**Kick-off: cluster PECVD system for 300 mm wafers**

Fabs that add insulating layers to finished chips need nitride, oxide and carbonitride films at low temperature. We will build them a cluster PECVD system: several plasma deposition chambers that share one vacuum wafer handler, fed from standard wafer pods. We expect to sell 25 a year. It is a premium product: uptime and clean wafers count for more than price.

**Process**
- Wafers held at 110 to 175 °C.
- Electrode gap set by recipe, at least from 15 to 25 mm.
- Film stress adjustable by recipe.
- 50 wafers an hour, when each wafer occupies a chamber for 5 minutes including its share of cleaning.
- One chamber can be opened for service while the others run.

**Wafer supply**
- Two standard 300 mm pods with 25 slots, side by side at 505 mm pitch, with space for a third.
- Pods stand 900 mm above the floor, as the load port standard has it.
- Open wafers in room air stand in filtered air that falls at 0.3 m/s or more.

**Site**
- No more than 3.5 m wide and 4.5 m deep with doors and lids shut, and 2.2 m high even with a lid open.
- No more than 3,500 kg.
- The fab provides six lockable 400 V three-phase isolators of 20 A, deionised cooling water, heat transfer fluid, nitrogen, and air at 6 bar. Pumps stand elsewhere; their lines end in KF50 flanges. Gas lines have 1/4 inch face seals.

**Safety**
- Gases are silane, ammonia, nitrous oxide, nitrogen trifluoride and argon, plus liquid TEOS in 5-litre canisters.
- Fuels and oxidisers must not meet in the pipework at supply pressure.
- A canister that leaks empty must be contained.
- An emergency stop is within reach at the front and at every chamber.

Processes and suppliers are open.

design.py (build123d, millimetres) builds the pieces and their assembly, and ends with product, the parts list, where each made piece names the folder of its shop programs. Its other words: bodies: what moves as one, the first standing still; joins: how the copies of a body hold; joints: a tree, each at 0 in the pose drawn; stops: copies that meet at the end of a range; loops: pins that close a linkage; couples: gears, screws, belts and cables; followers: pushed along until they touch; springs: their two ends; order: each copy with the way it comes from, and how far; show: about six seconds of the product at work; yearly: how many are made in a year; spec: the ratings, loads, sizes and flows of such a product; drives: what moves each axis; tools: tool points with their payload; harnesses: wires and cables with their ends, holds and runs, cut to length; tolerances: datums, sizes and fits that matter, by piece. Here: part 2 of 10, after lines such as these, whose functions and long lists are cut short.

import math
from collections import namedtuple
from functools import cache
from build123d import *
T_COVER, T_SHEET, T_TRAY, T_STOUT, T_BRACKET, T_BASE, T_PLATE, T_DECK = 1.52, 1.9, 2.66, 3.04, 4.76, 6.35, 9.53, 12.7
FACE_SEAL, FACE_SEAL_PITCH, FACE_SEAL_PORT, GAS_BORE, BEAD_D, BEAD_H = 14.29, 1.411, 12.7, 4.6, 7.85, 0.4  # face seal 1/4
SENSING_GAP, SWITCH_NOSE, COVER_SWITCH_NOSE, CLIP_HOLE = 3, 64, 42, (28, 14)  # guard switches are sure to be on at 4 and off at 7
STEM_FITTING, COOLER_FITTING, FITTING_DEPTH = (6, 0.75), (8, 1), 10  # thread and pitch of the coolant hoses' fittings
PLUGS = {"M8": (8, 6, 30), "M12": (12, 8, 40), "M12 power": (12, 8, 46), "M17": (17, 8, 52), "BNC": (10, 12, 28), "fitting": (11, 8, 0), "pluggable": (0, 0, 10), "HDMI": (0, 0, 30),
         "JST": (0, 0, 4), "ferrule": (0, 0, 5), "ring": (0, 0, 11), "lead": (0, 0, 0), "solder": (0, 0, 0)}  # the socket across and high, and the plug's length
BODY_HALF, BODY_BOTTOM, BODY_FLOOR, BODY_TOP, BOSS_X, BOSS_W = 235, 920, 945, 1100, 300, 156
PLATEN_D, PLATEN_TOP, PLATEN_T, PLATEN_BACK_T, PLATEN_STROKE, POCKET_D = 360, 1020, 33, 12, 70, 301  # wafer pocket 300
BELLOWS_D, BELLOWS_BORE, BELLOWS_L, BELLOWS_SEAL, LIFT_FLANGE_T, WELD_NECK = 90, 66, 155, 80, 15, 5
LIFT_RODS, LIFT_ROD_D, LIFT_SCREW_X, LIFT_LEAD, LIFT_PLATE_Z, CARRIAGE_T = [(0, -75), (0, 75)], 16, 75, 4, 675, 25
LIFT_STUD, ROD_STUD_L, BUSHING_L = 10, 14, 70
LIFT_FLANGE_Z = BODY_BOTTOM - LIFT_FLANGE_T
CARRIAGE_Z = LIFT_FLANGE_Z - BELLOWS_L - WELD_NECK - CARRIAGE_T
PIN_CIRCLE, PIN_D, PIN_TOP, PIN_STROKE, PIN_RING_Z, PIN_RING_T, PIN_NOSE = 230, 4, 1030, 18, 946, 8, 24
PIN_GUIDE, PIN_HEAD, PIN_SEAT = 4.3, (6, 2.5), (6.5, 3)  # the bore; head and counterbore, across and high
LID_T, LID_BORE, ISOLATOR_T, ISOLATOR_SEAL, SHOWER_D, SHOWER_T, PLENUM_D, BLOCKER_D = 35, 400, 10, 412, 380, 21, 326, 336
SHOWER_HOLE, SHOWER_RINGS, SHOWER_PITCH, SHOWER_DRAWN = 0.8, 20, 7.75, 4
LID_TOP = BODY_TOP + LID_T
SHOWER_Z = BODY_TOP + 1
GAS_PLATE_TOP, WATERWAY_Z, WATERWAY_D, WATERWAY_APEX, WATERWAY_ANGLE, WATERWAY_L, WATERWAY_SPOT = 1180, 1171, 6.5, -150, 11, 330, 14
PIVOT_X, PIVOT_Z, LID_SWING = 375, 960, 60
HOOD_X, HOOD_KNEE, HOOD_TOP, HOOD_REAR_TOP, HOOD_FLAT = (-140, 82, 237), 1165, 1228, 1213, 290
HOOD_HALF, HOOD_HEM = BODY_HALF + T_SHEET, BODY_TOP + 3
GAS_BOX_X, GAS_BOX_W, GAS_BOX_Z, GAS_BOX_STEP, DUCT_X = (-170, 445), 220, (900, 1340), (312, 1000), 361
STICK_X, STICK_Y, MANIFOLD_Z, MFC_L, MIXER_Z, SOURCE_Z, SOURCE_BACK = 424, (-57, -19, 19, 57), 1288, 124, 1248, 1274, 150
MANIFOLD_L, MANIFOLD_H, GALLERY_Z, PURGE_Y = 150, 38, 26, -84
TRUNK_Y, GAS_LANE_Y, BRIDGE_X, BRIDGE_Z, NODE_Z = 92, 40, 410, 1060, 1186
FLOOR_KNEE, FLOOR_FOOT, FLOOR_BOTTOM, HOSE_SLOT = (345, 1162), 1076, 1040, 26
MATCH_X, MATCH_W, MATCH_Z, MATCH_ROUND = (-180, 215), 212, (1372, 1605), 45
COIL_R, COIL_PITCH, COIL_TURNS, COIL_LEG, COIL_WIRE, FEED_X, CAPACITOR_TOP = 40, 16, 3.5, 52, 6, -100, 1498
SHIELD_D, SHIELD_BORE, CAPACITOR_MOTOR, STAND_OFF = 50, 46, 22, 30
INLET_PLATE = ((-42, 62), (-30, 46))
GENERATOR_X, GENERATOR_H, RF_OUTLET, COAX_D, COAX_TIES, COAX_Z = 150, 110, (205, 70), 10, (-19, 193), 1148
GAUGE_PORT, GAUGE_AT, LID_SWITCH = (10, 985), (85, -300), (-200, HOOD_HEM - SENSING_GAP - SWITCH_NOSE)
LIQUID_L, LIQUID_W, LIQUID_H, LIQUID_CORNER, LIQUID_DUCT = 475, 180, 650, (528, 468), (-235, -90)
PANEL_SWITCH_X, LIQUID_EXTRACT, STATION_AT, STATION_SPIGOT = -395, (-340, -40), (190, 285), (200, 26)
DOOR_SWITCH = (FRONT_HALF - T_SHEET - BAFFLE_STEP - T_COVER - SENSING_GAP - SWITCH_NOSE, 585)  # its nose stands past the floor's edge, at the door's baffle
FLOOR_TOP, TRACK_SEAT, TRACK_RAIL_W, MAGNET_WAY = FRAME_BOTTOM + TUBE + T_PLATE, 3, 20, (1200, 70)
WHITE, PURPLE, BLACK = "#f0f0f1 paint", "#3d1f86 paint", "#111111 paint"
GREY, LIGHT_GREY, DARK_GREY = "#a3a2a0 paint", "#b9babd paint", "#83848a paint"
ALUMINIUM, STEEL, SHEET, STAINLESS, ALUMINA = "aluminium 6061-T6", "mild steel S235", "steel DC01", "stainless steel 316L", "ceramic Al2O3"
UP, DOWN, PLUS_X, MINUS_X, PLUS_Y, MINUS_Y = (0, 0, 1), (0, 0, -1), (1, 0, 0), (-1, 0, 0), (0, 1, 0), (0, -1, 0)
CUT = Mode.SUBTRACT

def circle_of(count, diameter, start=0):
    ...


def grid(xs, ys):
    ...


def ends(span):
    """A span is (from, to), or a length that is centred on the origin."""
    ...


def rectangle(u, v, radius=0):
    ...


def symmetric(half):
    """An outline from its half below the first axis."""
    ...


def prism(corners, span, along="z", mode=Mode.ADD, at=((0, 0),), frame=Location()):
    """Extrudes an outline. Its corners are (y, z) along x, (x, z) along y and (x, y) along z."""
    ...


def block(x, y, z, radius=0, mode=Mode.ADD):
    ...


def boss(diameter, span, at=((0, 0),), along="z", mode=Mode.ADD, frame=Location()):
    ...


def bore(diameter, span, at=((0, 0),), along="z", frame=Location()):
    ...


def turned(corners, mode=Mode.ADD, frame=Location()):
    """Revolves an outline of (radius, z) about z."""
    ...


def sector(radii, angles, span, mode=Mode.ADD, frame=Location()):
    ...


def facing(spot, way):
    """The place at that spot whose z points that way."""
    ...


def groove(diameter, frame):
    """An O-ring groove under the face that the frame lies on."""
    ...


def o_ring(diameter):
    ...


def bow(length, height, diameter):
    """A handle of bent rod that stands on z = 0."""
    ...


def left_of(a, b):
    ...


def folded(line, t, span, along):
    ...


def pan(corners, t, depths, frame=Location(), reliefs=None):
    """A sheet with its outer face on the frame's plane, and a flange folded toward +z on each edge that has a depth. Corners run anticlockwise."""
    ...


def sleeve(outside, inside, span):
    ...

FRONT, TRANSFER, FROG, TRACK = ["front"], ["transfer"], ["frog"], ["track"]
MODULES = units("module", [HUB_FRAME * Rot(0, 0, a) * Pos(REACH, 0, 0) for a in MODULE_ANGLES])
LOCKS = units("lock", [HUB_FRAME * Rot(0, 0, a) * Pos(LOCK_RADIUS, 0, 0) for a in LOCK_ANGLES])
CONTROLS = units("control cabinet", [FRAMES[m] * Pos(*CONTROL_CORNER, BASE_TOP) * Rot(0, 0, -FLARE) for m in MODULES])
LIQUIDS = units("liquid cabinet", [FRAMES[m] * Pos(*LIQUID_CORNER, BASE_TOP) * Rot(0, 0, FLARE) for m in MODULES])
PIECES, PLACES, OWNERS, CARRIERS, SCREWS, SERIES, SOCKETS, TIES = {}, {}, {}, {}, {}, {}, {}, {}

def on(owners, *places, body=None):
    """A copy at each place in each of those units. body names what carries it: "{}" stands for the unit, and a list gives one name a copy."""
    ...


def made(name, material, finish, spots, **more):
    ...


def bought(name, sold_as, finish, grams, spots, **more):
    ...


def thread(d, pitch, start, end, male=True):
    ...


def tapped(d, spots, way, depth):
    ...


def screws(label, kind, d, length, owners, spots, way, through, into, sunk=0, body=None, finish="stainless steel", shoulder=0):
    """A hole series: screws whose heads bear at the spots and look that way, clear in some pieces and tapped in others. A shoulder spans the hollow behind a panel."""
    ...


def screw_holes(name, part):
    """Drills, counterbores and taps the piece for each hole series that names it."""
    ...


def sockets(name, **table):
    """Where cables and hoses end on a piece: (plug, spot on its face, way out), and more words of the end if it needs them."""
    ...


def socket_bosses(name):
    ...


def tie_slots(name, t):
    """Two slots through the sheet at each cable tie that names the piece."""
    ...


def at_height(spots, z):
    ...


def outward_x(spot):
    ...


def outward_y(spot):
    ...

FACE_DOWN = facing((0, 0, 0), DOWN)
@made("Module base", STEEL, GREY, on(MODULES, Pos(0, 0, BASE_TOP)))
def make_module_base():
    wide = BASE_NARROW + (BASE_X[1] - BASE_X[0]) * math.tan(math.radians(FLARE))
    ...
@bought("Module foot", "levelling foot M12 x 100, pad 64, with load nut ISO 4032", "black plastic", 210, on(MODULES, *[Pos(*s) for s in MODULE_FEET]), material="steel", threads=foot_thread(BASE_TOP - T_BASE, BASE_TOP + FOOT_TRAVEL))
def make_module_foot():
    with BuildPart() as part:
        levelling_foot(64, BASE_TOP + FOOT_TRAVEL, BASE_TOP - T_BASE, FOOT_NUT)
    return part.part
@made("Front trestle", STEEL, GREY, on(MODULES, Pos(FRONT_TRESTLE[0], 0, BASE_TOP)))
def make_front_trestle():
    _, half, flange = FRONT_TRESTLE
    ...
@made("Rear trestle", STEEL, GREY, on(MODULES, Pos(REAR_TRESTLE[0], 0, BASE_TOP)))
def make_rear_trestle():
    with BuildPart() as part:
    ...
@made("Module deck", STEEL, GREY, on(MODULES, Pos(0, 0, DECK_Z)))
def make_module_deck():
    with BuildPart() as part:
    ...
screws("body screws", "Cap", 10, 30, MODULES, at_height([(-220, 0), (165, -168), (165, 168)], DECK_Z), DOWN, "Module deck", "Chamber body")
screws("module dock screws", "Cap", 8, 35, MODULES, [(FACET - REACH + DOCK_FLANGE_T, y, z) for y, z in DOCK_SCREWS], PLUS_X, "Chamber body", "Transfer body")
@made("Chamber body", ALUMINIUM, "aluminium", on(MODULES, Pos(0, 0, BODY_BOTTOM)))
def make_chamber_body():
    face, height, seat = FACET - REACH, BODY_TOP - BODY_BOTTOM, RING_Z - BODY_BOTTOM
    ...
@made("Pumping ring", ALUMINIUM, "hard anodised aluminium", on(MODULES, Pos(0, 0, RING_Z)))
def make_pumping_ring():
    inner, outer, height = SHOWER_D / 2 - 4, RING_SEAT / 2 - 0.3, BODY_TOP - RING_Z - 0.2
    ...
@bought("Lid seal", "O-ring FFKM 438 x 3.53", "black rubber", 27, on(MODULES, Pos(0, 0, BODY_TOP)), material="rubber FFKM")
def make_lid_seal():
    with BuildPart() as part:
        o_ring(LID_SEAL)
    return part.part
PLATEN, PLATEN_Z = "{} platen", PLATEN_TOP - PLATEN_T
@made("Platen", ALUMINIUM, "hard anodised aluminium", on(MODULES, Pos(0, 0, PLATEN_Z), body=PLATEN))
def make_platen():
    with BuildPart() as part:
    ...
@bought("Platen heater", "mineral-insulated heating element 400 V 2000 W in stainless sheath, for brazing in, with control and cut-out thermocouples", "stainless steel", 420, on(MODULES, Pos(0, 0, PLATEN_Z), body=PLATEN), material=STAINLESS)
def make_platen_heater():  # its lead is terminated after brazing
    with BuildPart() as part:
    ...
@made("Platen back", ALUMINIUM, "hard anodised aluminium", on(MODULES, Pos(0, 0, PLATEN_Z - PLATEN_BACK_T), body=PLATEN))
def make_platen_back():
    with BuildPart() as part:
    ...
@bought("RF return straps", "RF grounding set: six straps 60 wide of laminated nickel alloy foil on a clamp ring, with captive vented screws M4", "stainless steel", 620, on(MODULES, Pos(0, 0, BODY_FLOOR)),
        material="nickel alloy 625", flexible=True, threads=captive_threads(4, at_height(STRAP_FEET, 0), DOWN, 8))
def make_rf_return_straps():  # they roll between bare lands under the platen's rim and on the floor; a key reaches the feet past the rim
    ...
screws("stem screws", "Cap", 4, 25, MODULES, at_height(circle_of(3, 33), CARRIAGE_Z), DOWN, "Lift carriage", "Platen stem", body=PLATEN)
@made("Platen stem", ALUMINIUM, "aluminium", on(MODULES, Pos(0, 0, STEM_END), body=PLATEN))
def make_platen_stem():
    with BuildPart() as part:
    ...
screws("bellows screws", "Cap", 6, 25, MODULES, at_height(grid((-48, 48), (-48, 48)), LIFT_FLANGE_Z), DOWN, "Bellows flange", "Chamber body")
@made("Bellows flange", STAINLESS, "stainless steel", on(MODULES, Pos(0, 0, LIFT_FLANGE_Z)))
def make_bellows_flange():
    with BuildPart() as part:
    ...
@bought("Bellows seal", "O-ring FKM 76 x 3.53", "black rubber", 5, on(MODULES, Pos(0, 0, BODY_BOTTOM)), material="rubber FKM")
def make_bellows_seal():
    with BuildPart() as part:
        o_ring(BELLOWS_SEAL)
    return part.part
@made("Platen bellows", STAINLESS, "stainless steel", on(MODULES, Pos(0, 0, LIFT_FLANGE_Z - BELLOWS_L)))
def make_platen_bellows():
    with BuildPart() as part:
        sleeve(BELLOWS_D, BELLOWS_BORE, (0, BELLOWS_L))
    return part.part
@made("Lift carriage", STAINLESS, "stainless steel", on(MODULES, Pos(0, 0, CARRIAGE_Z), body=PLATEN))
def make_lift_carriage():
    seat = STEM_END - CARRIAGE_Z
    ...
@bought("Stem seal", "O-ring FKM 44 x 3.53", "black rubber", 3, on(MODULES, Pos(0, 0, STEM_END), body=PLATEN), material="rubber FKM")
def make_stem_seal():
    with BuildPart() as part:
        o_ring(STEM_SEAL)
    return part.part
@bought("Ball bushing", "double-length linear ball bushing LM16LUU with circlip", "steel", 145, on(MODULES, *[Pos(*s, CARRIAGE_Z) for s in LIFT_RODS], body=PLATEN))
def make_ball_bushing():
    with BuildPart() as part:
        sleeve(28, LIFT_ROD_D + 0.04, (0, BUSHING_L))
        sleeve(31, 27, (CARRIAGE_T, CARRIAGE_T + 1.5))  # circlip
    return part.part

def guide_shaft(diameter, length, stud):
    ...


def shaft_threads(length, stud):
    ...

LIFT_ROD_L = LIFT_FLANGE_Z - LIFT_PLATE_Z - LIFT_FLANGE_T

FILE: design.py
@bought("Lift rod", "hardened guide shaft 16 x 215, ends M10 and tapped M8, with clamp collar 34 x 13", "steel", 410, on(MODULES, *[facing((*s, LIFT_FLANGE_Z), DOWN) for s in LIFT_RODS]), threads=shaft_threads(LIFT_ROD_L, LIFT_STUD))
def make_lift_rod():
    stop = LIFT_FLANGE_Z - CARRIAGE_Z - BUSHING_L - PLATEN_STROKE
    with BuildPart() as part:
        guide_shaft(LIFT_ROD_D, LIFT_ROD_L, LIFT_STUD)
        boss(34, (stop - 13, stop))  # the collar stops the platen short of the showerhead
    return part.part


LIFT_UNIT, LIFT_MOTOR_HOLES, LIFT_PILOT = "ball screw 12 x 4 on servo motor 48 V 200 W with brake and encoder", circle_of(4, 70, 45), 30.05
screws("lift plate screws", "Cap", 8, 30, MODULES, at_height(LIFT_RODS, LIFT_PLATE_Z), DOWN, "Lift plate", "Lift rod")
screws("lift motor screws", "Cap", 5, 16, MODULES, [(LIFT_SCREW_X + x, y, LIFT_PLATE_Z + 9) for x, y in LIFT_MOTOR_HOLES[::2]], UP, "Lift plate", "Lift motor", sunk=6)


@made("Lift plate", ALUMINIUM, "aluminium", on(MODULES, Pos(0, 0, LIFT_PLATE_Z)))
def make_lift_plate():
    with BuildPart() as part:
        prism(symmetric([(-36, -92, 10), (22, -92, 10), (112, -38, 10)]), (0, LIFT_FLANGE_T))
        bore(44, (0, LIFT_FLANGE_T))  # heater leads and coolant hoses pass here
        bore(LIFT_PILOT, (0, LIFT_FLANGE_T), [(LIFT_SCREW_X, 0)])
        screw_holes("Lift plate", part)
    return part.part


sockets("Lift motor", power=("M17 9", (44, 0, -88), PLUS_X))


@bought("Lift motor", LIFT_UNIT, "black paint", 1400, on(MODULES, Pos(LIFT_SCREW_X, 0, LIFT_PLATE_Z)), threads=tapped(5, at_height(LIFT_MOTOR_HOLES, 0), DOWN, 10))
def make_lift_motor():
    with BuildPart() as part:
        block(60, 60, (-110, 0), 4)
        boss(54, (-135, -110))
        block((30, 44), 24, (-105, -70), 2)
        socket_bosses("Lift motor")
        boss(30, (0, 8))
        bore(12.06, (-40, 8))
        bore(5, (-10, 0), LIFT_MOTOR_HOLES)
    return part.part


@bought("Lift screw", LIFT_UNIT, "steel", 190, on(MODULES, Pos(LIFT_SCREW_X, 0, LIFT_PLATE_Z), body="{} lift screw"))
def make_lift_screw():
    with BuildPart() as part:
        boss(12, (-40, 160))
    return part.part


@bought("Lift nut", LIFT_UNIT, "steel", 90, on(MODULES, Pos(LIFT_SCREW_X, 0, CARRIAGE_Z), body=PLATEN), threads=[thread(20, 1, (0, 0, 0), (0, 0, 10))])
def make_lift_nut():
    with BuildPart() as part:
        boss(26, (-24, 0))
        boss(20, (0, 10))
        bore(12.06, (-24, 10))
    return part.part


# ================================================================ pin lifts of modules and locks
PINS, PIN_CYLINDER = "{} pins", "bellows-sealed air cylinder 25 x 18, non-rotating, with nose seal, 24 V pilot valve and reed switches"
sockets("Pin cylinder", signal=("M12 4", (0, -20, -85), MINUS_Y), air=("fitting", (8, 10, -105), DOWN), onward=("fitting", (-8, -10, -105), DOWN))
screws("pin ring screw", "Button", 4, 16, MODULES + LOCKS, [(-PIN_CIRCLE / 2, 0, PIN_RING_Z + PIN_RING_T)], UP, "Pin ring", "Pin cylinder rod", body=PINS)


@bought("Pin cylinder", PIN_CYLINDER, "aluminium", 380, on(MODULES + LOCKS, Pos(-PIN_CIRCLE / 2, 0, BODY_BOTTOM)), threads=[thread(PIN_NOSE, 1.5, (0, 0, 0), (0, 0, 18))])
def make_pin_cylinder():
    with BuildPart() as part:
        boss(PIN_NOSE, (0, 18))
        boss(38, (-45, 0))
        block(40, 40, (-105, -45), 5)
        socket_bosses("Pin cylinder")
        bore(12.06, (-70, 18))
    return part.part


@bought("Pin cylinder rod", PIN_CYLINDER, "stainless steel", 80, on(MODULES + LOCKS, Pos(-PIN_CIRCLE / 2, 0, PIN_RING_Z), body=PINS), threads=tapped(4, [(0, 0, 0)], DOWN, 11))
def make_pin_cylinder_rod():
    with BuildPart() as part:
        boss(12, (BODY_BOTTOM - 70 - PIN_RING_Z, 0))
        bore(4, (-11, 0))
    return part.part


@made("Pin ring", ALUMINIUM, "hard anodised aluminium", on(MODULES + LOCKS, Pos(0, 0, PIN_RING_Z), body=PINS))
def make_pin_ring():  # the pins stand free on its flat top, so the hot platen can carry them outward
    with BuildPart() as part:
        sleeve(PIN_CIRCLE + 20, PIN_CIRCLE - 20, (0, PIN_RING_T))
        screw_holes("Pin ring", part)
    return part.part


PIN_FOOT, SLIDING_PINS = PIN_RING_Z + PIN_RING_T, [f"{{}} pin {k}" for k in (1, 2, 3)]


@made("Lift pin", ALUMINA, "white ceramic", on(MODULES + LOCKS, *[Pos(*s, PIN_FOOT) for s in circle_of(3, PIN_CIRCLE)], body=SLIDING_PINS))
def make_lift_pin():  # it never leaves its bore: the rising platen takes it along by the head
    length, (across, high) = PIN_TOP - PIN_FOOT, PIN_HEAD
    with BuildPart() as part:
        turned([(0, 0), (PIN_D / 2, 0, 1), (PIN_D / 2, length - high), (across / 2, length - high), (across / 2, length, 1), (0, length)])
    return part.part


# ================================================================ process module: lid and upper electrode
LID = "{} lid"
NOSE = [(-BODY_HALF, -150), (HOOD_X[0] - 10, -BODY_HALF)]


@made("Chamber lid", ALUMINIUM, "aluminium", on(MODULES, Pos(0, 0, BODY_TOP), body=LID))
def make_chamber_lid():
    with BuildPart() as part:
        prism(symmetric([*NOSE, (BODY_HALF, -BODY_HALF, 6), (BODY_HALF, -BOSS_W / 2, 14), (BOSS_X, -BOSS_W / 2)]), (0, LID_T))
        bore(LID_BORE, (0, LID_T))
        groove(ISOLATOR_SEAL, Pos(0, 0, LID_T))
        screw_holes("Chamber lid", part)
    return part.part


@bought("Isolator seal", "O-ring FFKM 408 x 3.53", "black rubber", 25, on(MODULES, Pos(0, 0, LID_TOP), facing((0, 0, LID_TOP + ISOLATOR_T), DOWN), body=LID), material="rubber FFKM")
def make_isolator_seal():
    with BuildPart() as part:
        o_ring(ISOLATOR_SEAL)
    return part.part


ELECTRODE_RIM = ISOLATOR_SEAL + 14


@made("Isolator", ALUMINA, "white ceramic", on(MODULES, Pos(0, 0, LID_TOP), body=LID))
def make_isolator():
    with BuildPart() as part:
        boss(ELECTRODE_RIM, (0, ISOLATOR_T))
        boss(LID_BORE - 0.6, (SHOWER_Z - LID_TOP, 0))
        bore(SHOWER_D + 2, (-LID_T, ISOLATOR_T))
    return part.part


screws("showerhead screws", "Cap", 5, 25, MODULES, at_height(circle_of(6, 358), SHOWER_Z + 6), DOWN, "Showerhead", "Gas plate", sunk=6, body=LID)
GAS_PLATE_Z = SHOWER_Z + SHOWER_T
GAS_PLATE_T, FEED_AT = GAS_PLATE_TOP - GAS_PLATE_Z, (FEED_X, -COIL_R)
WATERWAYS = [Pos(WATERWAY_APEX, 0, WATERWAY_Z - GAS_PLATE_Z) * Rot(0, 0, side * WATERWAY_ANGLE) for side in (1, -1)]
WATER_RISERS = [tuple((way * Pos(WATERWAY_L + 38, 0)).position)[:2] for way in WATERWAYS]
sockets("Gas plate", **{port: ("fitting", tuple((way * Pos(WATERWAY_L - PLUGS["fitting"][1], 0)).position), tuple(Plane(way).x_dir)) for port, way in zip(("feed", "back"), WATERWAYS)})


@made("Gas plate", ALUMINIUM, "aluminium", on(MODULES, Pos(0, 0, GAS_PLATE_Z), body=LID), threads=tapped(8, [(*FEED_AT, GAS_PLATE_T)], DOWN, 18))
def make_gas_plate():
    rim = LID_TOP + ISOLATOR_T - GAS_PLATE_Z
    with BuildPart() as part:
        boss(SHOWER_D, (0, GAS_PLATE_T))
        boss(ELECTRODE_RIM, (rim, rim + 10))
        groove(ISOLATOR_SEAL, facing((0, 0, rim), DOWN))
        bore(PLENUM_D, (0, 5))
        bore(12, (0, GAS_PLATE_T))
        bore(24, (GAS_PLATE_T - 16, GAS_PLATE_T))
        bore(8, (GAS_PLATE_T - 18, GAS_PLATE_T), [FEED_AT])
        for way in WATERWAYS:  # two gun-drilled bores that meet, for deionised cooling water
            turned([(0, -0.3 * WATERWAY_D), (WATERWAY_D / 2, 0), (WATERWAY_D / 2, WATERWAY_L), (0, WATERWAY_L)], CUT, way * Rot(0, 90, 0))
            bore(COOLER_FITTING[0], (WATERWAY_L - FITTING_DEPTH, WATERWAY_L), along="x", frame=way)
            bore(WATERWAY_SPOT, (WATERWAY_L, WATERWAY_L + 10), along="x", frame=way)
        screw_holes("Gas plate", part)
    return part.part


BLOCKER_SEAT = SHOWER_T - T_STOUT - 0.2


@made("Blocker plate", ALUMINIUM, "hard anodised aluminium", on(MODULES, Pos(0, 0, SHOWER_Z + BLOCKER_SEAT), body=LID))
def make_blocker_plate():
    with BuildPart() as part:
        boss(BLOCKER_D - 0.6, (0, T_STOUT))
        bore(3, (0, T_STOUT), [spot for k in range(1, 5) for spot in circle_of(6 * k, 72 * k)])
    return part.part


def shower_ring(number):
    return circle_of(6 * number, 2 * SHOWER_PITCH * number)


@made("Showerhead", ALUMINIUM, "hard anodised aluminium", on(MODULES, Pos(0, 0, SHOWER_Z), body=LID))
def make_showerhead():
    with BuildPart() as part:
        turned([(0, 0), (SHOWER_D / 2, 0, -1.5), (SHOWER_D / 2, SHOWER_T), (BLOCKER_D / 2, SHOWER_T), (BLOCKER_D / 2, BLOCKER_SEAT), (PLENUM_D / 2, BLOCKER_SEAT), (PLENUM_D / 2, 6), (0, 6)])
        screw_holes("Showerhead", part)
        bore(SHOWER_HOLE, (0, 6), [spot for ring in range(SHOWER_DRAWN, SHOWER_RINGS + 1, SHOWER_DRAWN) for spot in shower_ring(ring)[::SHOWER_DRAWN]])  # 90 of the 1,260 that are drilled
    return part.part


screws("clamp screws", "Cap", 5, 35, MODULES, at_height(circle_of(4, 446, 45), LID_TOP + 26), UP, "Electrode clamp", "Chamber lid", body=LID)


@made("Electrode clamp", "PEEK", "#b9a583 plastic", on(MODULES, Pos(0, 0, LID_TOP), body=LID))
def make_electrode_clamp():
    with BuildPart() as part:
        sleeve(462, LID_BORE, (0, 26))
        bore(ELECTRODE_RIM + 0.6, (0, ISOLATOR_T + 10))
        screw_holes("Electrode clamp", part)
    return part.part


LID_HINGE, ABOUT_Y = "hinge actuator 250 N m with 60 degree stop: motor 24 V 40 W with brake, on a cycloidal gearbox 2400:1", facing((0, 0, 0), PLUS_Y)
sockets("Lid hinge foot", lead=("lead", (BOSS_X + 6 - PIVOT_X, -44, -38), DOWN))
screws("hinge foot screws", "Cap", 8, 25, MODULES, [(BOSS_X + 12, y, z) for y, z in grid((-44, 44), (932, 1035))], PLUS_X, "Lid hinge foot", "Chamber body")
screws("hinge leaf screws", "Cap", 10, 35, MODULES, at_height([(256, 0), (286, -45), (286, 45)], LID_TOP + 15), UP, "Lid hinge leaf", "Chamber lid", body=LID)


@bought("Lid hinge foot", LID_HINGE, "stainless steel", 6400, on(MODULES, Pos(PIVOT_X, 0, PIVOT_Z)))
def make_lid_hinge_foot():  # it lifts the lid, presses it on its seal and holds it there
    face = BOSS_X - PIVOT_X
    with BuildPart() as part:
        block((face, face + 12), 110, (-38, 88))
        block((face, 0), 64, (-35, 45))
        boss(128, 64, along="y")
        boss(52, (40, 120), [(-35, 0)])
        bore(40.1, 64, along="y")
        sector((19, 36), (0, 30 + LID_SWING), 30, CUT, ABOUT_Y)
        screw_holes("Lid hinge foot", part)
    return part.part


@bought("Lid hinge leaf", LID_HINGE, "stainless steel", 3800, on(MODULES, Pos(PIVOT_X, 0, PIVOT_Z), body=LID))
def make_lid_hinge_leaf():
    top = LID_TOP - PIVOT_Z
    with BuildPart() as part:
        boss(40, 148, along="y")
        sector((19, 35), (0, 30), 29.8, frame=ABOUT_Y)
        for cheek in ((-75, -58), (58, 75)):
            prism([(-28, -28, 20), (38, -28, 20), (-40, top + 15), (-68, top + 15)], cheek, "y")
        block((-132, -42), 150, (top, top + 15))
        screw_holes("Lid hinge leaf", part)
    return part.part


sockets("Interlock switch", lead=("lead", (8, 0, -34), DOWN))


@bought("Interlock switch", "shielded inductive safety switch 24 V, two channels, senses steel at 5 mm before its nose", "black plastic", 90, on(MODULES, Pos(BODY_HALF, *LID_SWITCH)) + on(FRONT, Pos(*DOOR_SWITCH, FLOOR_TOP) * Rot(0, 0, 180) * Rot(0, -90, 0)),
        threads=[thread(8, 1.25, (0, 0, 0), (-12, 0, 0))])
def make_interlock_switch():
    with BuildPart() as part:
        prism([(-22, -34, 5), (22, -34, 5), (16, SWITCH_NOSE, 5), (-16, SWITCH_NOSE, 5)], (0, 22), "x")
        boss(8, (-12, 0), along="x")
    return part.part


# ================================================================ process module: hoods and gas box, one weldment on the lid
# It is tinned, and left bare of paint along the hems and under the match cover: the RF returns over these lands, and up the shield round the feed rod.
def hood_line(top):
    return [(HOOD_HALF, 0), (HOOD_HALF, HOOD_KNEE - HOOD_HEM), (HOOD_FLAT / 2, top - HOOD_HEM), (-HOOD_FLAT / 2, top - HOOD_HEM), (-HOOD_HALF, HOOD_KNEE - HOOD_HEM), (-HOOD_HALF, 0)]


def hood_vents(first, count):
    vents = [first + 10 * k for k in range(count)]
    prism(rectangle(7, (20, 52)), (-HOOD_HALF, 0), "y", CUT, grid(vents, [0]))
    prism(rectangle(7, (20, 52)), (0, HOOD_HALF), "y", CUT, [(x, 0) for x in vents if all(abs(x - tied) > 10 for tied in COAX_TIES)])


SLOPE = left_of((-HOOD_HALF, HOOD_KNEE), (-HOOD_FLAT / 2, HOOD_TOP))
FAN_WAY = (0, SLOPE.X, SLOPE.Y)
HOOD_FAN = facing((15, -(HOOD_HALF + HOOD_FLAT / 2) / 2, (HOOD_KNEE + HOOD_TOP) / 2), FAN_WAY)
FAN_HOLE, FAN_RINGS, FAN_CLIPS, FAN_LEAD = 5, ((15, 36), (21, 51), (27, 66)), grid((-43, 43), [0]), (36, 24)
screws("hood screws", "Button", 5, 12, MODULES, at_height(grid((-115, 205), (-HOOD_HALF, HOOD_HALF)), HOOD_HEM + 10), outward_y, "Front hood, Rear hood", "Chamber lid", body=LID)


@made("Front hood", SHEET, LIGHT_GREY, on(MODULES, Pos(0, 0, HOOD_HEM), body=LID))
def make_front_hood():
    with BuildPart() as part:
        folded(hood_line(HOOD_TOP), T_SHEET, HOOD_X[:2], "x")
        hood_vents(HOOD_X[0] + 16, 20)
        under_fan = Pos(0, 0, -HOOD_HEM) * HOOD_FAN  # the hood is only perforated here: with the fan off it still keeps fingers out and the RF in
        bore(FAN_HOLE, 10, [FAN_LEAD, *[spot for ring in FAN_RINGS for spot in circle_of(*ring)]], frame=under_fan)
        prism(rectangle(3, 12), 10, mode=CUT, at=FAN_CLIPS, frame=under_fan)
        folded([(HOOD_X[1] + 2 * T_SHEET, HOOD_REAR_TOP - HOOD_HEM), (HOOD_X[1] + 2 * T_SHEET, HOOD_TOP - HOOD_HEM), (HOOD_X[1], HOOD_TOP - HOOD_HEM)], T_SHEET, GAS_BOX_W - 5, "y")  # shuts the step
        bore(50, (60, 130))  # gas inlet passes here
        bore(SHIELD_BORE, (60, 130), [FEED_AT])
        tie_slots("Front hood", T_SHEET)
        screw_holes("Front hood", part)
    return part.part


HOOD_END, NODE_SPIGOT = HOOD_X[2] + T_SHEET, (120, 26)


@made("Rear hood", SHEET, LIGHT_GREY, on(MODULES, Pos(0, 0, HOOD_HEM), body=LID))
def make_rear_hood():
    top, root, end = HOOD_REAR_TOP - HOOD_HEM, HOOD_X[2] - T_SHEET, (HOOD_X[2], HOOD_END)
    with BuildPart() as part:
        folded(hood_line(HOOD_REAR_TOP), T_SHEET, (HOOD_X[1], HOOD_X[2] - 0.2), "x")
        block((root, HOOD_END), HOOD_FLAT - 4, (0, top), mode=CUT)
        folded([(HOOD_END, top - 10), (HOOD_END, top), (root, top)], T_SHEET, HOOD_FLAT - 8, "y")
        prism(hood_line(HOOD_REAR_TOP - 2.5 * T_SHEET), end, "x")
        block(end, 190, (0, 52), mode=CUT)  # the lid's tail passes here
        prism(rectangle(*NODE_SPIGOT, 3), end, "x", CUT, [(0, NODE_Z - HOOD_HEM)])
        prism(rectangle(7, (20, 52)), end, "x", CUT, [(side * (180 + 10 * k), 0) for side in (-1, 1) for k in range(5)])
        hood_vents(HOOD_X[1] + 16, 13)
        block(end, (LID_SWITCH[0] - 20, LID_SWITCH[0] + 20), (0, 2 * T_SHEET), mode=CUT)
        folded([(HOOD_X[2], 2 * T_SHEET), (HOOD_X[2], 0), (HOOD_X[2] + 21, 0)], T_SHEET, (LID_SWITCH[0] - 18, LID_SWITCH[0] + 18), "y")  # the lid switch senses this flag
        bore(10, (top - T_SHEET, top), WATER_RISERS)
        clip_hole("Rear hood", "Cover switch", 0)
        tie_slots("Rear hood", T_SHEET)
        screw_holes("Rear hood", part)
    return part.part


@made("Hood nose", SHEET, GREY, on(MODULES, Pos(HOOD_X[0], 0, HOOD_TOP), body=LID))
def make_hood_nose():
    front, depth = -HOOD_HALF - 1 - HOOD_X[0], HOOD_TOP - HOOD_HEM
    with BuildPart() as part:
        pan(symmetric([(front, -152), (0, -HOOD_HALF - 11)]), T_SHEET, [depth, 0, depth, depth], FACE_DOWN, [0, 0, 0, T_SHEET])
    return part.part


sockets("Hood fan", lead=("lead", (*FAN_LEAD, -4), (2, 0, -1)))


@bought("Hood fan", "flat clip-on round fan 24 V 3 W with finger guard", "black plastic", 40, on(MODULES, HOOD_FAN, body=LID), material="ABS")
def make_hood_fan():  # it sits outside the shield
    with BuildPart() as part:
        turned([(37, 0), (50, 0), (50, 10, -3), (31, 10), (31, 8), (37, 8)])
        boss(26, (0, 10))
        sleeve(46, 42, (8, 10))
        for angle in (0, 60, 120):
            prism(rectangle(66, 3), (8, 10), frame=Rot(0, 0, angle))
        for x, _ in FAN_CLIPS:
            prism([(x + math.copysign(1, x) * u, z) for u, z in ((-0.4, 0), (1.4, 0), (1.4, -T_SHEET), (2, -T_SHEET), (0.8, -5), (-0.4, -5))], 11.8, "y")
        boss(FAN_HOLE - 0.2, (-4, 0), [FAN_LEAD])
    return part.part


GAS_BOX, LOOM_HOLE = Pos(0, 0, GAS_BOX_Z[1]), (170, -38)


def gas_box_outline(inset=0):
    (front, rear), (bottom, top), (step_x, step_z) = GAS_BOX_X, GAS_BOX_Z, GAS_BOX_STEP
    behind = HOOD_END + 0.5
    corners = [(rear - inset, bottom), (rear - inset, top - inset), (front + inset, top - inset), (front + inset, HOOD_TOP), (HOOD_X[1] + 0.5, HOOD_TOP), (HOOD_X[1] + 0.5, HOOD_REAR_TOP),
               (behind, HOOD_REAR_TOP), (behind, step_z), (step_x, step_z), (step_x, bottom)]
    return [(x, z - top) for x, z in corners]


screws("gas cover screws", "Button", 4, 8, MODULES, [(GAS_BOX_X[0], 98, 1285), (GAS_BOX_X[1], 98, 1270), (GAS_BOX_X[1], 98, 930)], outward_x, "Gas box", "Gas box cover", body=LID)
screws("manifold screws", "Button", 5, 12, MODULES, [(GAS_BOX_X[1], y, MANIFOLD_Z + 18) for y in (-38, 38)], PLUS_X, "Gas box", "Gas manifold", body=LID)


@made("Gas box", SHEET, LIGHT_GREY, on(MODULES, GAS_BOX, body=LID))
def make_gas_box():
    with BuildPart() as part:
        pan(gas_box_outline(), T_SHEET, [GAS_BOX_W] * 3 + [0] * 7, Plane.XZ.offset(-GAS_BOX_W / 2).location)
        mirror(about=Plane.XZ, mode=Mode.REPLACE)
        bore(100, (-T_SHEET, 0), [(DUCT_X, 0)])
        bore(SHIELD_D + 0.2, (-T_SHEET, 0), [FEED_AT])
        bore(22, (-T_SHEET, 0), [LOOM_HOLE])
        bore(9, (GAS_BOX_X[0], GAS_BOX_X[0] + T_SHEET), [(y, z - 42) for y, z in [(0, 0), *circle_of(6, 44)]], "x")  # air inlet
        clip_hole("Gas box", "Extract switch")
        screw_holes("Gas box", part)
    return part.part


@made("Gas box cover", SHEET, LIGHT_GREY, on(MODULES, GAS_BOX * Pos(0, GAS_BOX_W / 2, 0), body=LID))
def make_gas_box_cover():
    with BuildPart() as part:
        pan(gas_box_outline(T_SHEET), T_SHEET, [20] * 3 + [0] * 7, Plane.XZ.location)
        block((STICK_X, GAS_BOX_X[1]), (-20, -9.5), (MANIFOLD_Z - 4 - GAS_BOX_Z[1], -10), mode=CUT)  # clears the manifold
        screw_holes("Gas box cover", part)
    return part.part


@made("Hose bridge", SHEET, LIGHT_GREY, on(MODULES, Pos(BRIDGE_X, 0, BRIDGE_Z), body=LID))
def make_hose_bridge():  # the gas box's floor, over the hinge; it holds the hoses, and the extract draws its air in through their slots
    wall, bottom = GAS_BOX_X[1] - T_SHEET - BRIDGE_X, FLOOR_BOTTOM - BRIDGE_Z
    knee, foot = (FLOOR_KNEE[0] - BRIDGE_X, FLOOR_KNEE[1] - BRIDGE_Z), (0, FLOOR_FOOT - BRIDGE_Z)
    slope = left_of(knee, foot)
    with BuildPart() as part:
        folded([(HOOD_END - BRIDGE_X, knee[1]), knee, foot, (0, bottom), (wall, bottom)], T_SHEET, GAS_BOX_W - 2 * T_SHEET, "y")
        prism(rectangle((-62, -8), HOSE_SLOT, 10), (0, T_SHEET), mode=CUT, at=grid([0], ends(2 * TRUNK_Y - 2)), frame=facing((0, 0, foot[1]), (slope.X, 0, slope.Y)))
        prism(rectangle((0, wall), HOSE_SLOT), (bottom, bottom + 3 * T_SHEET), mode=CUT, at=grid([0], [side * y for side in (-1, 1) for y in (GAS_LANE_Y, TRUNK_Y - 4, GAS_BOX_W / 2)]))
        tie_slots("Hose bridge", T_SHEET)
    return part.part


@made("RF shield", STEEL, LIGHT_GREY, on(MODULES, Pos(*FEED_AT, HOOD_TOP), body=LID))
def make_rf_shield():  # the feed rod's outer conductor; welded all round, it shuts the rod off from the gas box
    with BuildPart() as part:
        sleeve(SHIELD_D, SHIELD_BORE, (0, MATCH_Z[0] - T_SHEET - HOOD_TOP))
    return part.part


def clip_hole(name, unit, number=0):
    """The cut-out in a sheet for that copy of a unit that clips in."""
    prism(rectangle(*CLIP_HOLE, 3), (-T_SHEET, 0), mode=CUT, frame=PLACES[name][0].inverse() * PLACES[unit][number])


SWITCH_SETBACK = T_SHEET + SENSING_GAP + COVER_SWITCH_NOSE
sockets("Cover switch", chain=("M8 4", (-18, 0, 9), MINUS_X))
sockets("Extract switch", chain=("M8 4", (0, 0, 20), UP))


@bought("Cover switch", "clip-in shielded inductive safety switch 24 V, two channels, senses steel at 5 mm before its nose", "yellow plastic", 40,
        on(MODULES, Pos(175, GAS_BOX_W / 2 - SWITCH_SETBACK, HOOD_REAR_TOP) * Rot(0, 0, 90), Pos(MATCH_X[1] - SWITCH_SETBACK, 45, MATCH_Z[0]), body=LID)
        + on(LIQUIDS, Plane((PANEL_SWITCH_X, SWITCH_SETBACK - 1 - LIQUID_W, LIQUID_H - T_SHEET), x_dir=MINUS_Y, z_dir=DOWN).location)  # 1 nearer to a stainless panel
        + on(CONTROLS, Pos(-SWITCH_SETBACK, 150, T_SHEET)), material="PA6")
def make_cover_switch():  # one each at the gas box cover, the match cover, the liquid cabinet's panel and the control door
    with BuildPart() as part:
        prism([(-18, 0), (18, 0), (18, 6), (COVER_SWITCH_NOSE, 6), (COVER_SWITCH_NOSE, 20), (-18, 20)], 22, "y")
        snap_spigot(CLIP_HOLE, T_SHEET, 8)
        socket_bosses("Cover switch")
    return part.part


@bought("Extract switch", "clip-in differential pressure switch, two contacts 24 V, made above 25 Pa", "black plastic", 60,
        on(MODULES, facing((188, 35, GAS_BOX_Z[1] - T_SHEET), DOWN), body=LID) + on(LIQUIDS, facing((*LIQUID_EXTRACT, LIQUID_H - T_SHEET), DOWN)), material="PA6")
def make_extract_switch():  # it compares the gas box or the liquid cabinet with the room
    with BuildPart() as part:
        block(40, 32, (0, 20), 6)
        snap_spigot(CLIP_HOLE, T_SHEET, 8)
        socket_bosses("Extract switch")
        for port in ((-8, 6), (14, 20)):
            bore(3, port, [(10, 0)])
    return part.part


@made("Extract collar", "stainless steel 304", "stainless steel", on(MODULES, GAS_BOX * Pos(DUCT_X, 0, 0), body=LID))
def make_extract_collar():
    with BuildPart() as part:
        turned([(50, 0), (72, 0), (72, 4), (64, 4), (64, 26), (58, 26), (58, 4), (50, 4)])
    return part.part


@made("Lid handle", STEEL, BLACK, on(MODULES, facing((GAS_BOX_X[1], 0, 950), PLUS_X), body=LID))
def make_lid_handle():
    with BuildPart() as part:
        bow(130, 52, 16)
    return part.part


# ================================================================ process module: gas panel
# Each stick: filter, inlet valve, argon purge behind a check valve, flow controller, outlet valve. Oxidisers and fuels have a gallery and a line each,
# and first meet under the plasma source, at the chamber's pressure. The argon also strikes the source and vents the chamber.
# TEOS passes neither the manifold nor the cooled source: it is hot as far as its own valve, whose seat lies beside the 12 mm bore to the showerhead.
def face_seal(start, end, male=True):
    return thread(FACE_SEAL, FACE_SEAL_PITCH, start, end, male)


def face_seal_port(frame):
    """Face seal 1/4 female, from the frame's plane along its z: the gasket seals on the bead."""
    bead, floor = BEAD_D / 2, FACE_SEAL_PORT + BEAD_H
    turned([(0, 0), (FACE_SEAL / 2, 0), (FACE_SEAL / 2, floor), (bead + 0.6, floor), (bead + 0.12, FACE_SEAL_PORT), (bead - 0.12, FACE_SEAL_PORT), (bead - 0.6, floor), (0, floor)], CUT, frame)


BREAK_L, BREAK_NUT, MIXER_H = MIXER_Z - GAS_PLATE_TOP, 18, SOURCE_Z - MIXER_Z


@bought("Gas break", "ceramic gas isolator 5 kV, M24 swivel ends with seals", "white ceramic", 300, on(MODULES, Pos(0, 0, GAS_PLATE_TOP), body=LID),
        threads=[thread(24, 1.5, (0, 0, 0), (0, 0, -12)), thread(24, 1.5, (0, 0, BREAK_L), (0, 0, BREAK_L + 10))])
def make_gas_break():  # its upper nut stands over the hood, in 20 of free height
    with BuildPart() as part:
        boss(24, (-12, BREAK_L + 10))
        boss(34, (0, BREAK_L))
        for span in ((0, 12), (BREAK_L - BREAK_NUT, BREAK_L)):
            prism(circle_of(6, 47.3), span)
        bore(12, (-12, BREAK_L + 10))
    return part.part


VAPOUR_PORT = (24, 92, 14)

sockets("Vapour valve", vapour=("fitting", VAPOUR_PORT, PLUS_X), heater=("lead", (24, 80, 6), PLUS_X), air=("fitting", (24, 64, 11), PLUS_X))


@bought("Vapour valve", "heated injection valve, air to open, face seal 1/4 inlet, on a through body with M24 ends and seals; 230 V 60 W, thermostat 90 C and thermal fuse", "stainless steel", 950,
        on(MODULES, Pos(0, 0, MIXER_Z), body=LID), material=STAINLESS, threads=[thread(24, 1.5, (0, 0, 0), (0, 0, 11), False), thread(24, 1.5, (0, 0, MIXER_H), (0, 0, MIXER_H + 10))])
def make_vapour_valve():
    x, y, z = VAPOUR_PORT
    with BuildPart() as part:
        block(2 * x, (-x, y + 10), (0, MIXER_H - 4), 3)
        boss(28, (0, MIXER_H))  # a neck keeps its heat from the cooled source
        boss(24, (MIXER_H, MIXER_H + 10))
        boss(20, (-62, -x), [(20, 11)], "x")  # actuator, over the seat
        socket_bosses("Vapour valve")
        bore(24, (0, 11))
        bore(12, (0, MIXER_H + 10))
        bore(GAS_BORE, (0, y + 3), [(0, z)], "y")
        bore(4, (0, x + PLUGS["fitting"][1]), [(y, z)], "x")
    return part.part


SOURCE_H, INLET_Z, OXIDISER_Y, FUEL_Y = 52, 37, -14, 10
SOURCE_BEAD = SOURCE_BACK - FACE_SEAL_PORT - PLUGS["fitting"][1]
sockets("Plasma source", power=("M17 4", (SOURCE_BACK, -62, 22), PLUS_X), signal=("M8 4", (SOURCE_BACK, 0, 8), PLUS_X), feed=("fitting", (SOURCE_BACK, 62, 30), PLUS_X), back=("fitting", (SOURCE_BACK, 62, 8), PLUS_X),
        oxidisers=("fitting", (SOURCE_BEAD, OXIDISER_Y, INLET_Z), PLUS_X), fuels=("fitting", (SOURCE_BEAD, FUEL_Y, INLET_Z), PLUS_X))


@bought("Plasma source", "remote plasma source 400 V 3000 W, water cooled, face seal 1/4 inlets, the second of which leads past the plasma to its outlet", "aluminium", 6500, on(MODULES, Pos(0, 0, SOURCE_Z), body=LID),
        material=STAINLESS, threads=[thread(24, 1.5, (0, 0, 0), (0, 0, 12), False), *[face_seal((SOURCE_BACK, y, INLET_Z), (SOURCE_BACK - 10, y, INLET_Z), False) for y in (OXIDISER_Y, FUEL_Y)]])
def make_plasma_source():
    with BuildPart() as part:
        block((-50, SOURCE_BACK), 160, (0, SOURCE_H), 8)
        block((60, SOURCE_BACK), (-80, 52), (-36, 0), 8)
        socket_bosses("Plasma source")
        for y, end in ((OXIDISER_Y, -4), (FUEL_Y, 26)):
            face_seal_port(facing((SOURCE_BACK, y, INLET_Z), MINUS_X))
            bore(GAS_BORE, (end, SOURCE_BACK), [(y, INLET_Z)], "x")
        bore(24, (0, 12))
        bore(12, (0, INLET_Z))
        bore(36, (INLET_Z - 9, INLET_Z + 9))  # plasma chamber
        bore(8, (15, INLET_Z + 4), [(28, FUEL_Y)])
        bore(GAS_BORE, (0, 30), [(0, 19)], "x", Rot(0, 0, 20))
    return part.part


MANIFOLD_W, GALLERY_D, GALLERY_L, GALLERIES = 2 * (GAS_BOX_X[1] - T_SHEET - STICK_X), 5, MANIFOLD_L / 2 - STICK_Y[2] + 4, {"oxidisers": -1, "fuels": 1}
sockets("Gas manifold", **{gases: ("fitting", (0, side * (MANIFOLD_L / 2 - FACE_SEAL_PORT - PLUGS["fitting"][1]), GALLERY_Z), (0, side, 0)) for gases, side in GALLERIES.items()})


@made("Gas manifold", STAINLESS, "stainless steel", on(MODULES, Pos(STICK_X, 0, MANIFOLD_Z), body=LID))
def make_gas_manifold():  # each gallery opens in a face seal at its own end
    with BuildPart() as part:
        block(MANIFOLD_W, MANIFOLD_L, (0, MANIFOLD_H))
        for y in STICK_Y:
            face_seal_port(Pos(0, y))
        bore(GAS_BORE, (0, GALLERY_Z), grid([0], STICK_Y))
        for side in GALLERIES.values():
            mouth = facing((0, side * MANIFOLD_L / 2, GALLERY_Z), (0, -side, 0))
            face_seal_port(mouth)
            bore(GALLERY_D, (0, GALLERY_L), frame=mouth)
        screw_holes("Gas manifold", part)
    return part.part


MFC_TOP, MFC_NOSE = MANIFOLD_Z + FACE_SEAL_PORT, 4.5
GAS_VALVE_Z, GAS_VALVE_L, GAS_INLETS = MFC_TOP + 10 - MFC_L, 75, (PURGE_Y, *STICK_Y)
STICK_TOP = MFC_TOP - GAS_VALVE_Z
sockets("Gas sticks", purge=("M8 6", (-13, 0, -12), MINUS_X), **{f"air{k}": ("fitting", (-45, y, -15), MINUS_X) for k, y in enumerate(STICK_Y, 1)},
        **{f"flow{k}": ("M8 4", (-105, y, STICK_TOP - 33), MINUS_X) for k, y in enumerate(STICK_Y, 1)},
        **{f"gas{k}": ("fitting", (0, y, PLUGS["fitting"][1] + FACE_SEAL_PORT - GAS_VALVE_L), DOWN) for k, y in enumerate(GAS_INLETS)})


def flow_controller(frame):
    """A mass flow controller with its outlet valve; it hangs from the frame's plane."""
    boss(FACE_SEAL, (-MFC_L, -MFC_NOSE), frame=frame)
    boss(12.2, (-MFC_NOSE, 0), frame=frame)
    prism(circle_of(6, 20), (16 - MFC_L, -16), frame=frame)
    prism(rectangle((-13, 12.7), 28), (24 - MFC_L, -24), frame=frame)
    prism([(-105, 26 - MFC_L), (-13, 26 - MFC_L), (-13, -54), (-62, -54), (-62, -26), (-105, -26)], 26, "y", frame=frame)
    boss(24, (-58, -13), [(0, -39)], "x", frame=frame)


@bought("Gas sticks", "gas delivery module of four sticks, each with filter, air-operated gas valve, 24 V purge valve, check valve, mass flow controller 24 V 7 W and outlet valve, all normally shut; face seal 1/4 with turning nuts",
        "stainless steel", 6700, on(MODULES, Pos(STICK_X, 0, GAS_VALVE_Z), body=LID),
        threads=[*[face_seal((0, y, STICK_TOP - 16), (0, y, STICK_TOP - MFC_NOSE)) for y in STICK_Y], *[face_seal((0, y, -GAS_VALVE_L), (0, y, 10 - GAS_VALVE_L), False) for y in GAS_INLETS]])
def make_gas_sticks():
    with BuildPart() as part:
        block(26, (PURGE_Y - 12, STICK_Y[-1] + 14), (-GAS_VALVE_L, 0), 2)
        boss(26, (-45, -13), grid(STICK_Y, [-21]), "x")  # gas valves
        boss(22, (-36, -13), grid(STICK_Y, [-50]), "x")  # purge valves
        for y in STICK_Y:
            flow_controller(Pos(0, y, STICK_TOP))
        socket_bosses("Gas sticks")
        for y in GAS_INLETS:
            face_seal_port(Pos(0, y, -GAS_VALVE_L))
        bore(GAS_BORE, (-GAS_VALVE_L, STICK_TOP), grid([0], STICK_Y))
        bore(GAS_BORE, (-GAS_VALVE_L, -45), [(0, PURGE_Y)])
    return part.part


sockets("Valve node", bus=("M12 5", (-88, 0, 35), UP), air=("fitting", (88, 0, 35), UP), fan=("M8 3", (-45, 0, -16), DOWN), match=("M8 8", (-38, 19, 11), PLUS_Y), source=("M8 4", (0, 19, 11), PLUS_Y),
        enable=("M8 3", (-71, 9, 35), UP), purge=("M8 6", (0, -8, 35), UP), vapour=("fitting", (38, 19, 11), PLUS_Y),
        **{f"flow{k}": ("M8 4", (y, 19, 11), PLUS_Y) for k, y in enumerate(STICK_Y, 1)}, **{f"pilot{k}": ("fitting", (y, -8, 35), UP) for k, y in enumerate(STICK_Y, 1)})


@bought("Valve node", "clip-in fieldbus node 24 V 10 W with eight ports, and five pilot valves on a supply of their own", "grey plastic", 380, on(MODULES, facing((HOOD_END, 0, NODE_Z), PLUS_X), body=LID), material="PA6")
def make_valve_node():
    with BuildPart() as part:
        block(198, 38, (0, 35), 3)
        snap_spigot(NODE_SPIGOT, T_SHEET)
        socket_bosses("Valve node")
    return part.part


# ================================================================ process module: matching network
MATCH_H, MATCH_INSIDE = MATCH_Z[1] - MATCH_Z[0], MATCH_W - 2 * T_SHEET - 0.4
TUNE_AT, LOAD_AT = (FEED_X, COIL_R), (FEED_X + 2 * COIL_R, COIL_R - COIL_PITCH * COIL_TURNS)
LF_X, LF_Y, LF_SCREWS = (30, 135), (-100, -42, 50), [(20, -80), (145, -80)]
MATCH_FAN = (MATCH_X[0], 60, 1438)
screws("match cover screws", "Button", 4, 8, MODULES, [(x, 0, MATCH_Z[0] - 16) for x in MATCH_X], outward_x, "Match cover", "Match tray", body=LID)


@made("Match tray", SHEET, LIGHT_GREY, on(MODULES, Pos(0, 0, MATCH_Z[0]), body=LID))
def make_match_tray():
    height = MATCH_Z[0] - GAS_BOX_Z[1]
    with BuildPart() as part:
        pan(rectangle((MATCH_X[0] + T_SHEET, MATCH_X[1] - T_SHEET), MATCH_W), T_SHEET, [height] * 4, FACE_DOWN)
        for gap in ((-110, 70), (110, 190)):
            block(gap, MATCH_W, (-height, 8 - height), mode=CUT)
        bore(SHIELD_BORE, (-T_SHEET, 0), [FEED_AT, LOOM_HOLE])
        clip_hole("Match tray", "Cover switch", 1)
        bore(6, (-T_SHEET, 0), [TUNE_AT, LOAD_AT])
        bore(4, (-T_SHEET, 0), LF_SCREWS)
        tie_slots("Match tray", T_SHEET)
        screw_holes("Match tray", part)
    return part.part


@made("Match cover", SHEET, DARK_GREY, on(MODULES, Pos(0, 0, MATCH_Z[0]), body=LID))
def make_match_cover():  # one side is folded from the top, the other from the front; the seams are welded
    (front, rear), half, t = MATCH_X, MATCH_W / 2, T_SHEET
    side = [(rear - t, 0), (rear - t, MATCH_H - t, MATCH_ROUND), (front + t, MATCH_H - t, t), (front + t, 0)]
    with BuildPart() as part:
        folded([(rear, -28), (rear, MATCH_H, MATCH_ROUND), (front, MATCH_H), (front, -28)], t, MATCH_INSIDE, "y")
        prism(side, (-half, t - half), "y")
        block((front, rear - MATCH_ROUND - 4), (-half, 2 * t - half), (MATCH_H - 2.5 * t, MATCH_H), mode=CUT)
        folded([(3 * t - half, MATCH_H), (-half, MATCH_H), (-half, MATCH_H - 3 * t)], t, (front + 2.5 * t, rear - MATCH_ROUND - 6), "x")
        prism(side, (half - t, half), "y")
        block((front, front + 2.5 * t), (half - 2 * t, half), (-2, MATCH_H), mode=CUT)
        folded([(front + 3 * t, half), (front, half), (front, half - 3 * t)], t, (0, MATCH_H - 2.5 * t), "z")
        block(*[(low - 0.5, high + 0.5) for low, high in INLET_PLATE], (MATCH_H - 5, MATCH_H), 8, CUT)  # it lifts off over the RF inlet
        prism(rectangle(104, (68, 124), 3), (rear - 5, rear), "x", CUT)
        prism(rectangle(34, 64, 3), (front, front + 5), "x", CUT, [(MATCH_FAN[1], MATCH_FAN[2] - MATCH_Z[0])])
        screw_holes("Match cover", part)
    return part.part


def snap_spigot(size, wall, depth=16, frame=Location()):
    """A spigot with two barbs, for a cut-out of that size in a wall under z = 0."""
    w, h = size
    prism(rectangle(w - 0.2, h - 0.2, 3), (-depth, 0), frame=frame)
    prism(symmetric([(-wall, -h / 2 - 0.5), (-wall - 5, -h / 2 + 0.2)]), 20, frame=frame * Rot(0, -90, 0))


def flush_grip(size, wall):
    w, h = size
    block(w + 8, h + 8, (0, 2), 5)
    snap_spigot(size, wall)
    block(w - 4, h - 4, (-14, 2), 2, CUT)


@bought("Match grip", "snap-in flush grip 104 x 56", "#8b8a88 plastic", 35, on(MODULES, facing((MATCH_X[1], 0, MATCH_Z[0] + 96), PLUS_X), body=LID), material="ABS")
def make_match_grip():
    with BuildPart() as part:
        flush_grip((104, 56), T_SHEET)
    return part.part


sockets("Match fan", lead=("JST PH 2", (16.2, 24, -16), DOWN))


@bought("Match fan", "snap-in blower fan 24 V 4 W with guard", "black plastic", 130, on(MODULES, facing(MATCH_FAN, MINUS_X), body=LID), material="ABS")
def make_match_fan():
    with BuildPart() as part:
        block(74, 106, (0, 26), 10)
        snap_spigot((34, 64), T_SHEET)
        block(31, 61, (-16, 26), 2, CUT)
        block(18, 46, (4, 24), 8)
        block(40, 4, (4, 10))
    return part.part


TUNE_Z = MATCH_Z[0] + CAPACITOR_MOTOR + STAND_OFF
FEED_L, FEED_D, FEED_THREAD, FEED_RELIEF = TUNE_Z - GAS_PLATE_TOP, 16, 8, (6.2, 2)


@made("RF feed rod", "copper", "silver", on(MODULES, Pos(*FEED_AT, GAS_PLATE_TOP), body=LID), threads=[thread(8, 1.25, (0, 0, 0), (0, 0, -12)), thread(8, 1.25, (0, 0, FEED_L), (0, 0, FEED_L + 10))])
def make_rf_feed_rod():
    with BuildPart() as part:
        boss(FEED_D, (0, FEED_L))
        boss(FEED_THREAD, (-12, FEED_L + 10))
        for neck in ((-FEED_RELIEF[1], 0), (FEED_L, FEED_L + FEED_RELIEF[1])):
            turned(rectangle((FEED_RELIEF[0] / 2, FEED_THREAD / 2), neck), CUT)
    return part.part


sockets("Tune capacitor", motor=("lead", (32, 0, 11), PLUS_X), strap=("solder", (12, FEED_AT[1] - TUNE_AT[1] - 4, TUNE_Z - MATCH_Z[0] + 1), (2, -1, 0)))
sockets("Load capacitor", motor=("lead", (32, 0, 11), PLUS_X), strap=("solder", (22, 0, CAPACITOR_TOP - 10 - MATCH_Z[0]), UP))


CAPACITOR_STUD, TUNE_LUG = thread(6, 0.75, (0, 0, 0), (0, 0, -8)), (0, FEED_AT[1] - TUNE_AT[1], CAPACITOR_MOTOR + STAND_OFF)


def vacuum_capacitor(foot):
    """The motor's case stands on the tray and is earthed; the capacitor begins at that height."""
    height = CAPACITOR_TOP - MATCH_Z[0]
    boss(6, (-8, 0))
    boss(64, (0, CAPACITOR_MOTOR))
    turned([(0, foot), (28, foot), (28, height - 30), (32, height - 30), (32, height - 10), (9, height - 10), (9, height), (0, height)])
    bore(COIL_WIRE + 0.1, (height - 9, height))


@bought("Tune capacitor", "vacuum capacitor 500 pF 5 kV, turned by an earthed motor through a ceramic shaft in a 30 mm ceramic stand-off 10 kV; terminal strap with captive nut M8", "copper", 1150,
        on(MODULES, Pos(*TUNE_AT, MATCH_Z[0]), body=LID), material="copper", threads=[CAPACITOR_STUD, *tapped(FEED_THREAD, [TUNE_LUG], UP, 9)])
def make_tune_capacitor():  # both its ends are live
    _, reach, foot = TUNE_LUG
    with BuildPart() as part:
        boss(26, (0, foot))  # stand-off, with two sheds
        for level in (8, 18):
            boss(38, (CAPACITOR_MOTOR + level, CAPACITOR_MOTOR + level + 4))
        vacuum_capacitor(foot)
        boss(64, (foot, foot + 8))
        block(24, (reach - 12, 0), (foot, foot + 2), 6)
        prism(circle_of(6, 15), (foot + 2, foot + 9), at=[(0, reach)])
        bore(FEED_THREAD, (foot, foot + 9), [(0, reach)])
    return part.part


@bought("Load capacitor", "motorised vacuum capacitor 1000 pF 3 kV", "copper", 1050, on(MODULES, Pos(*LOAD_AT, MATCH_Z[0]), body=LID), material="copper", threads=[CAPACITOR_STUD])
def make_load_capacitor():
    with BuildPart() as part:
        vacuum_capacitor(CAPACITOR_MOTOR)
    return part.part
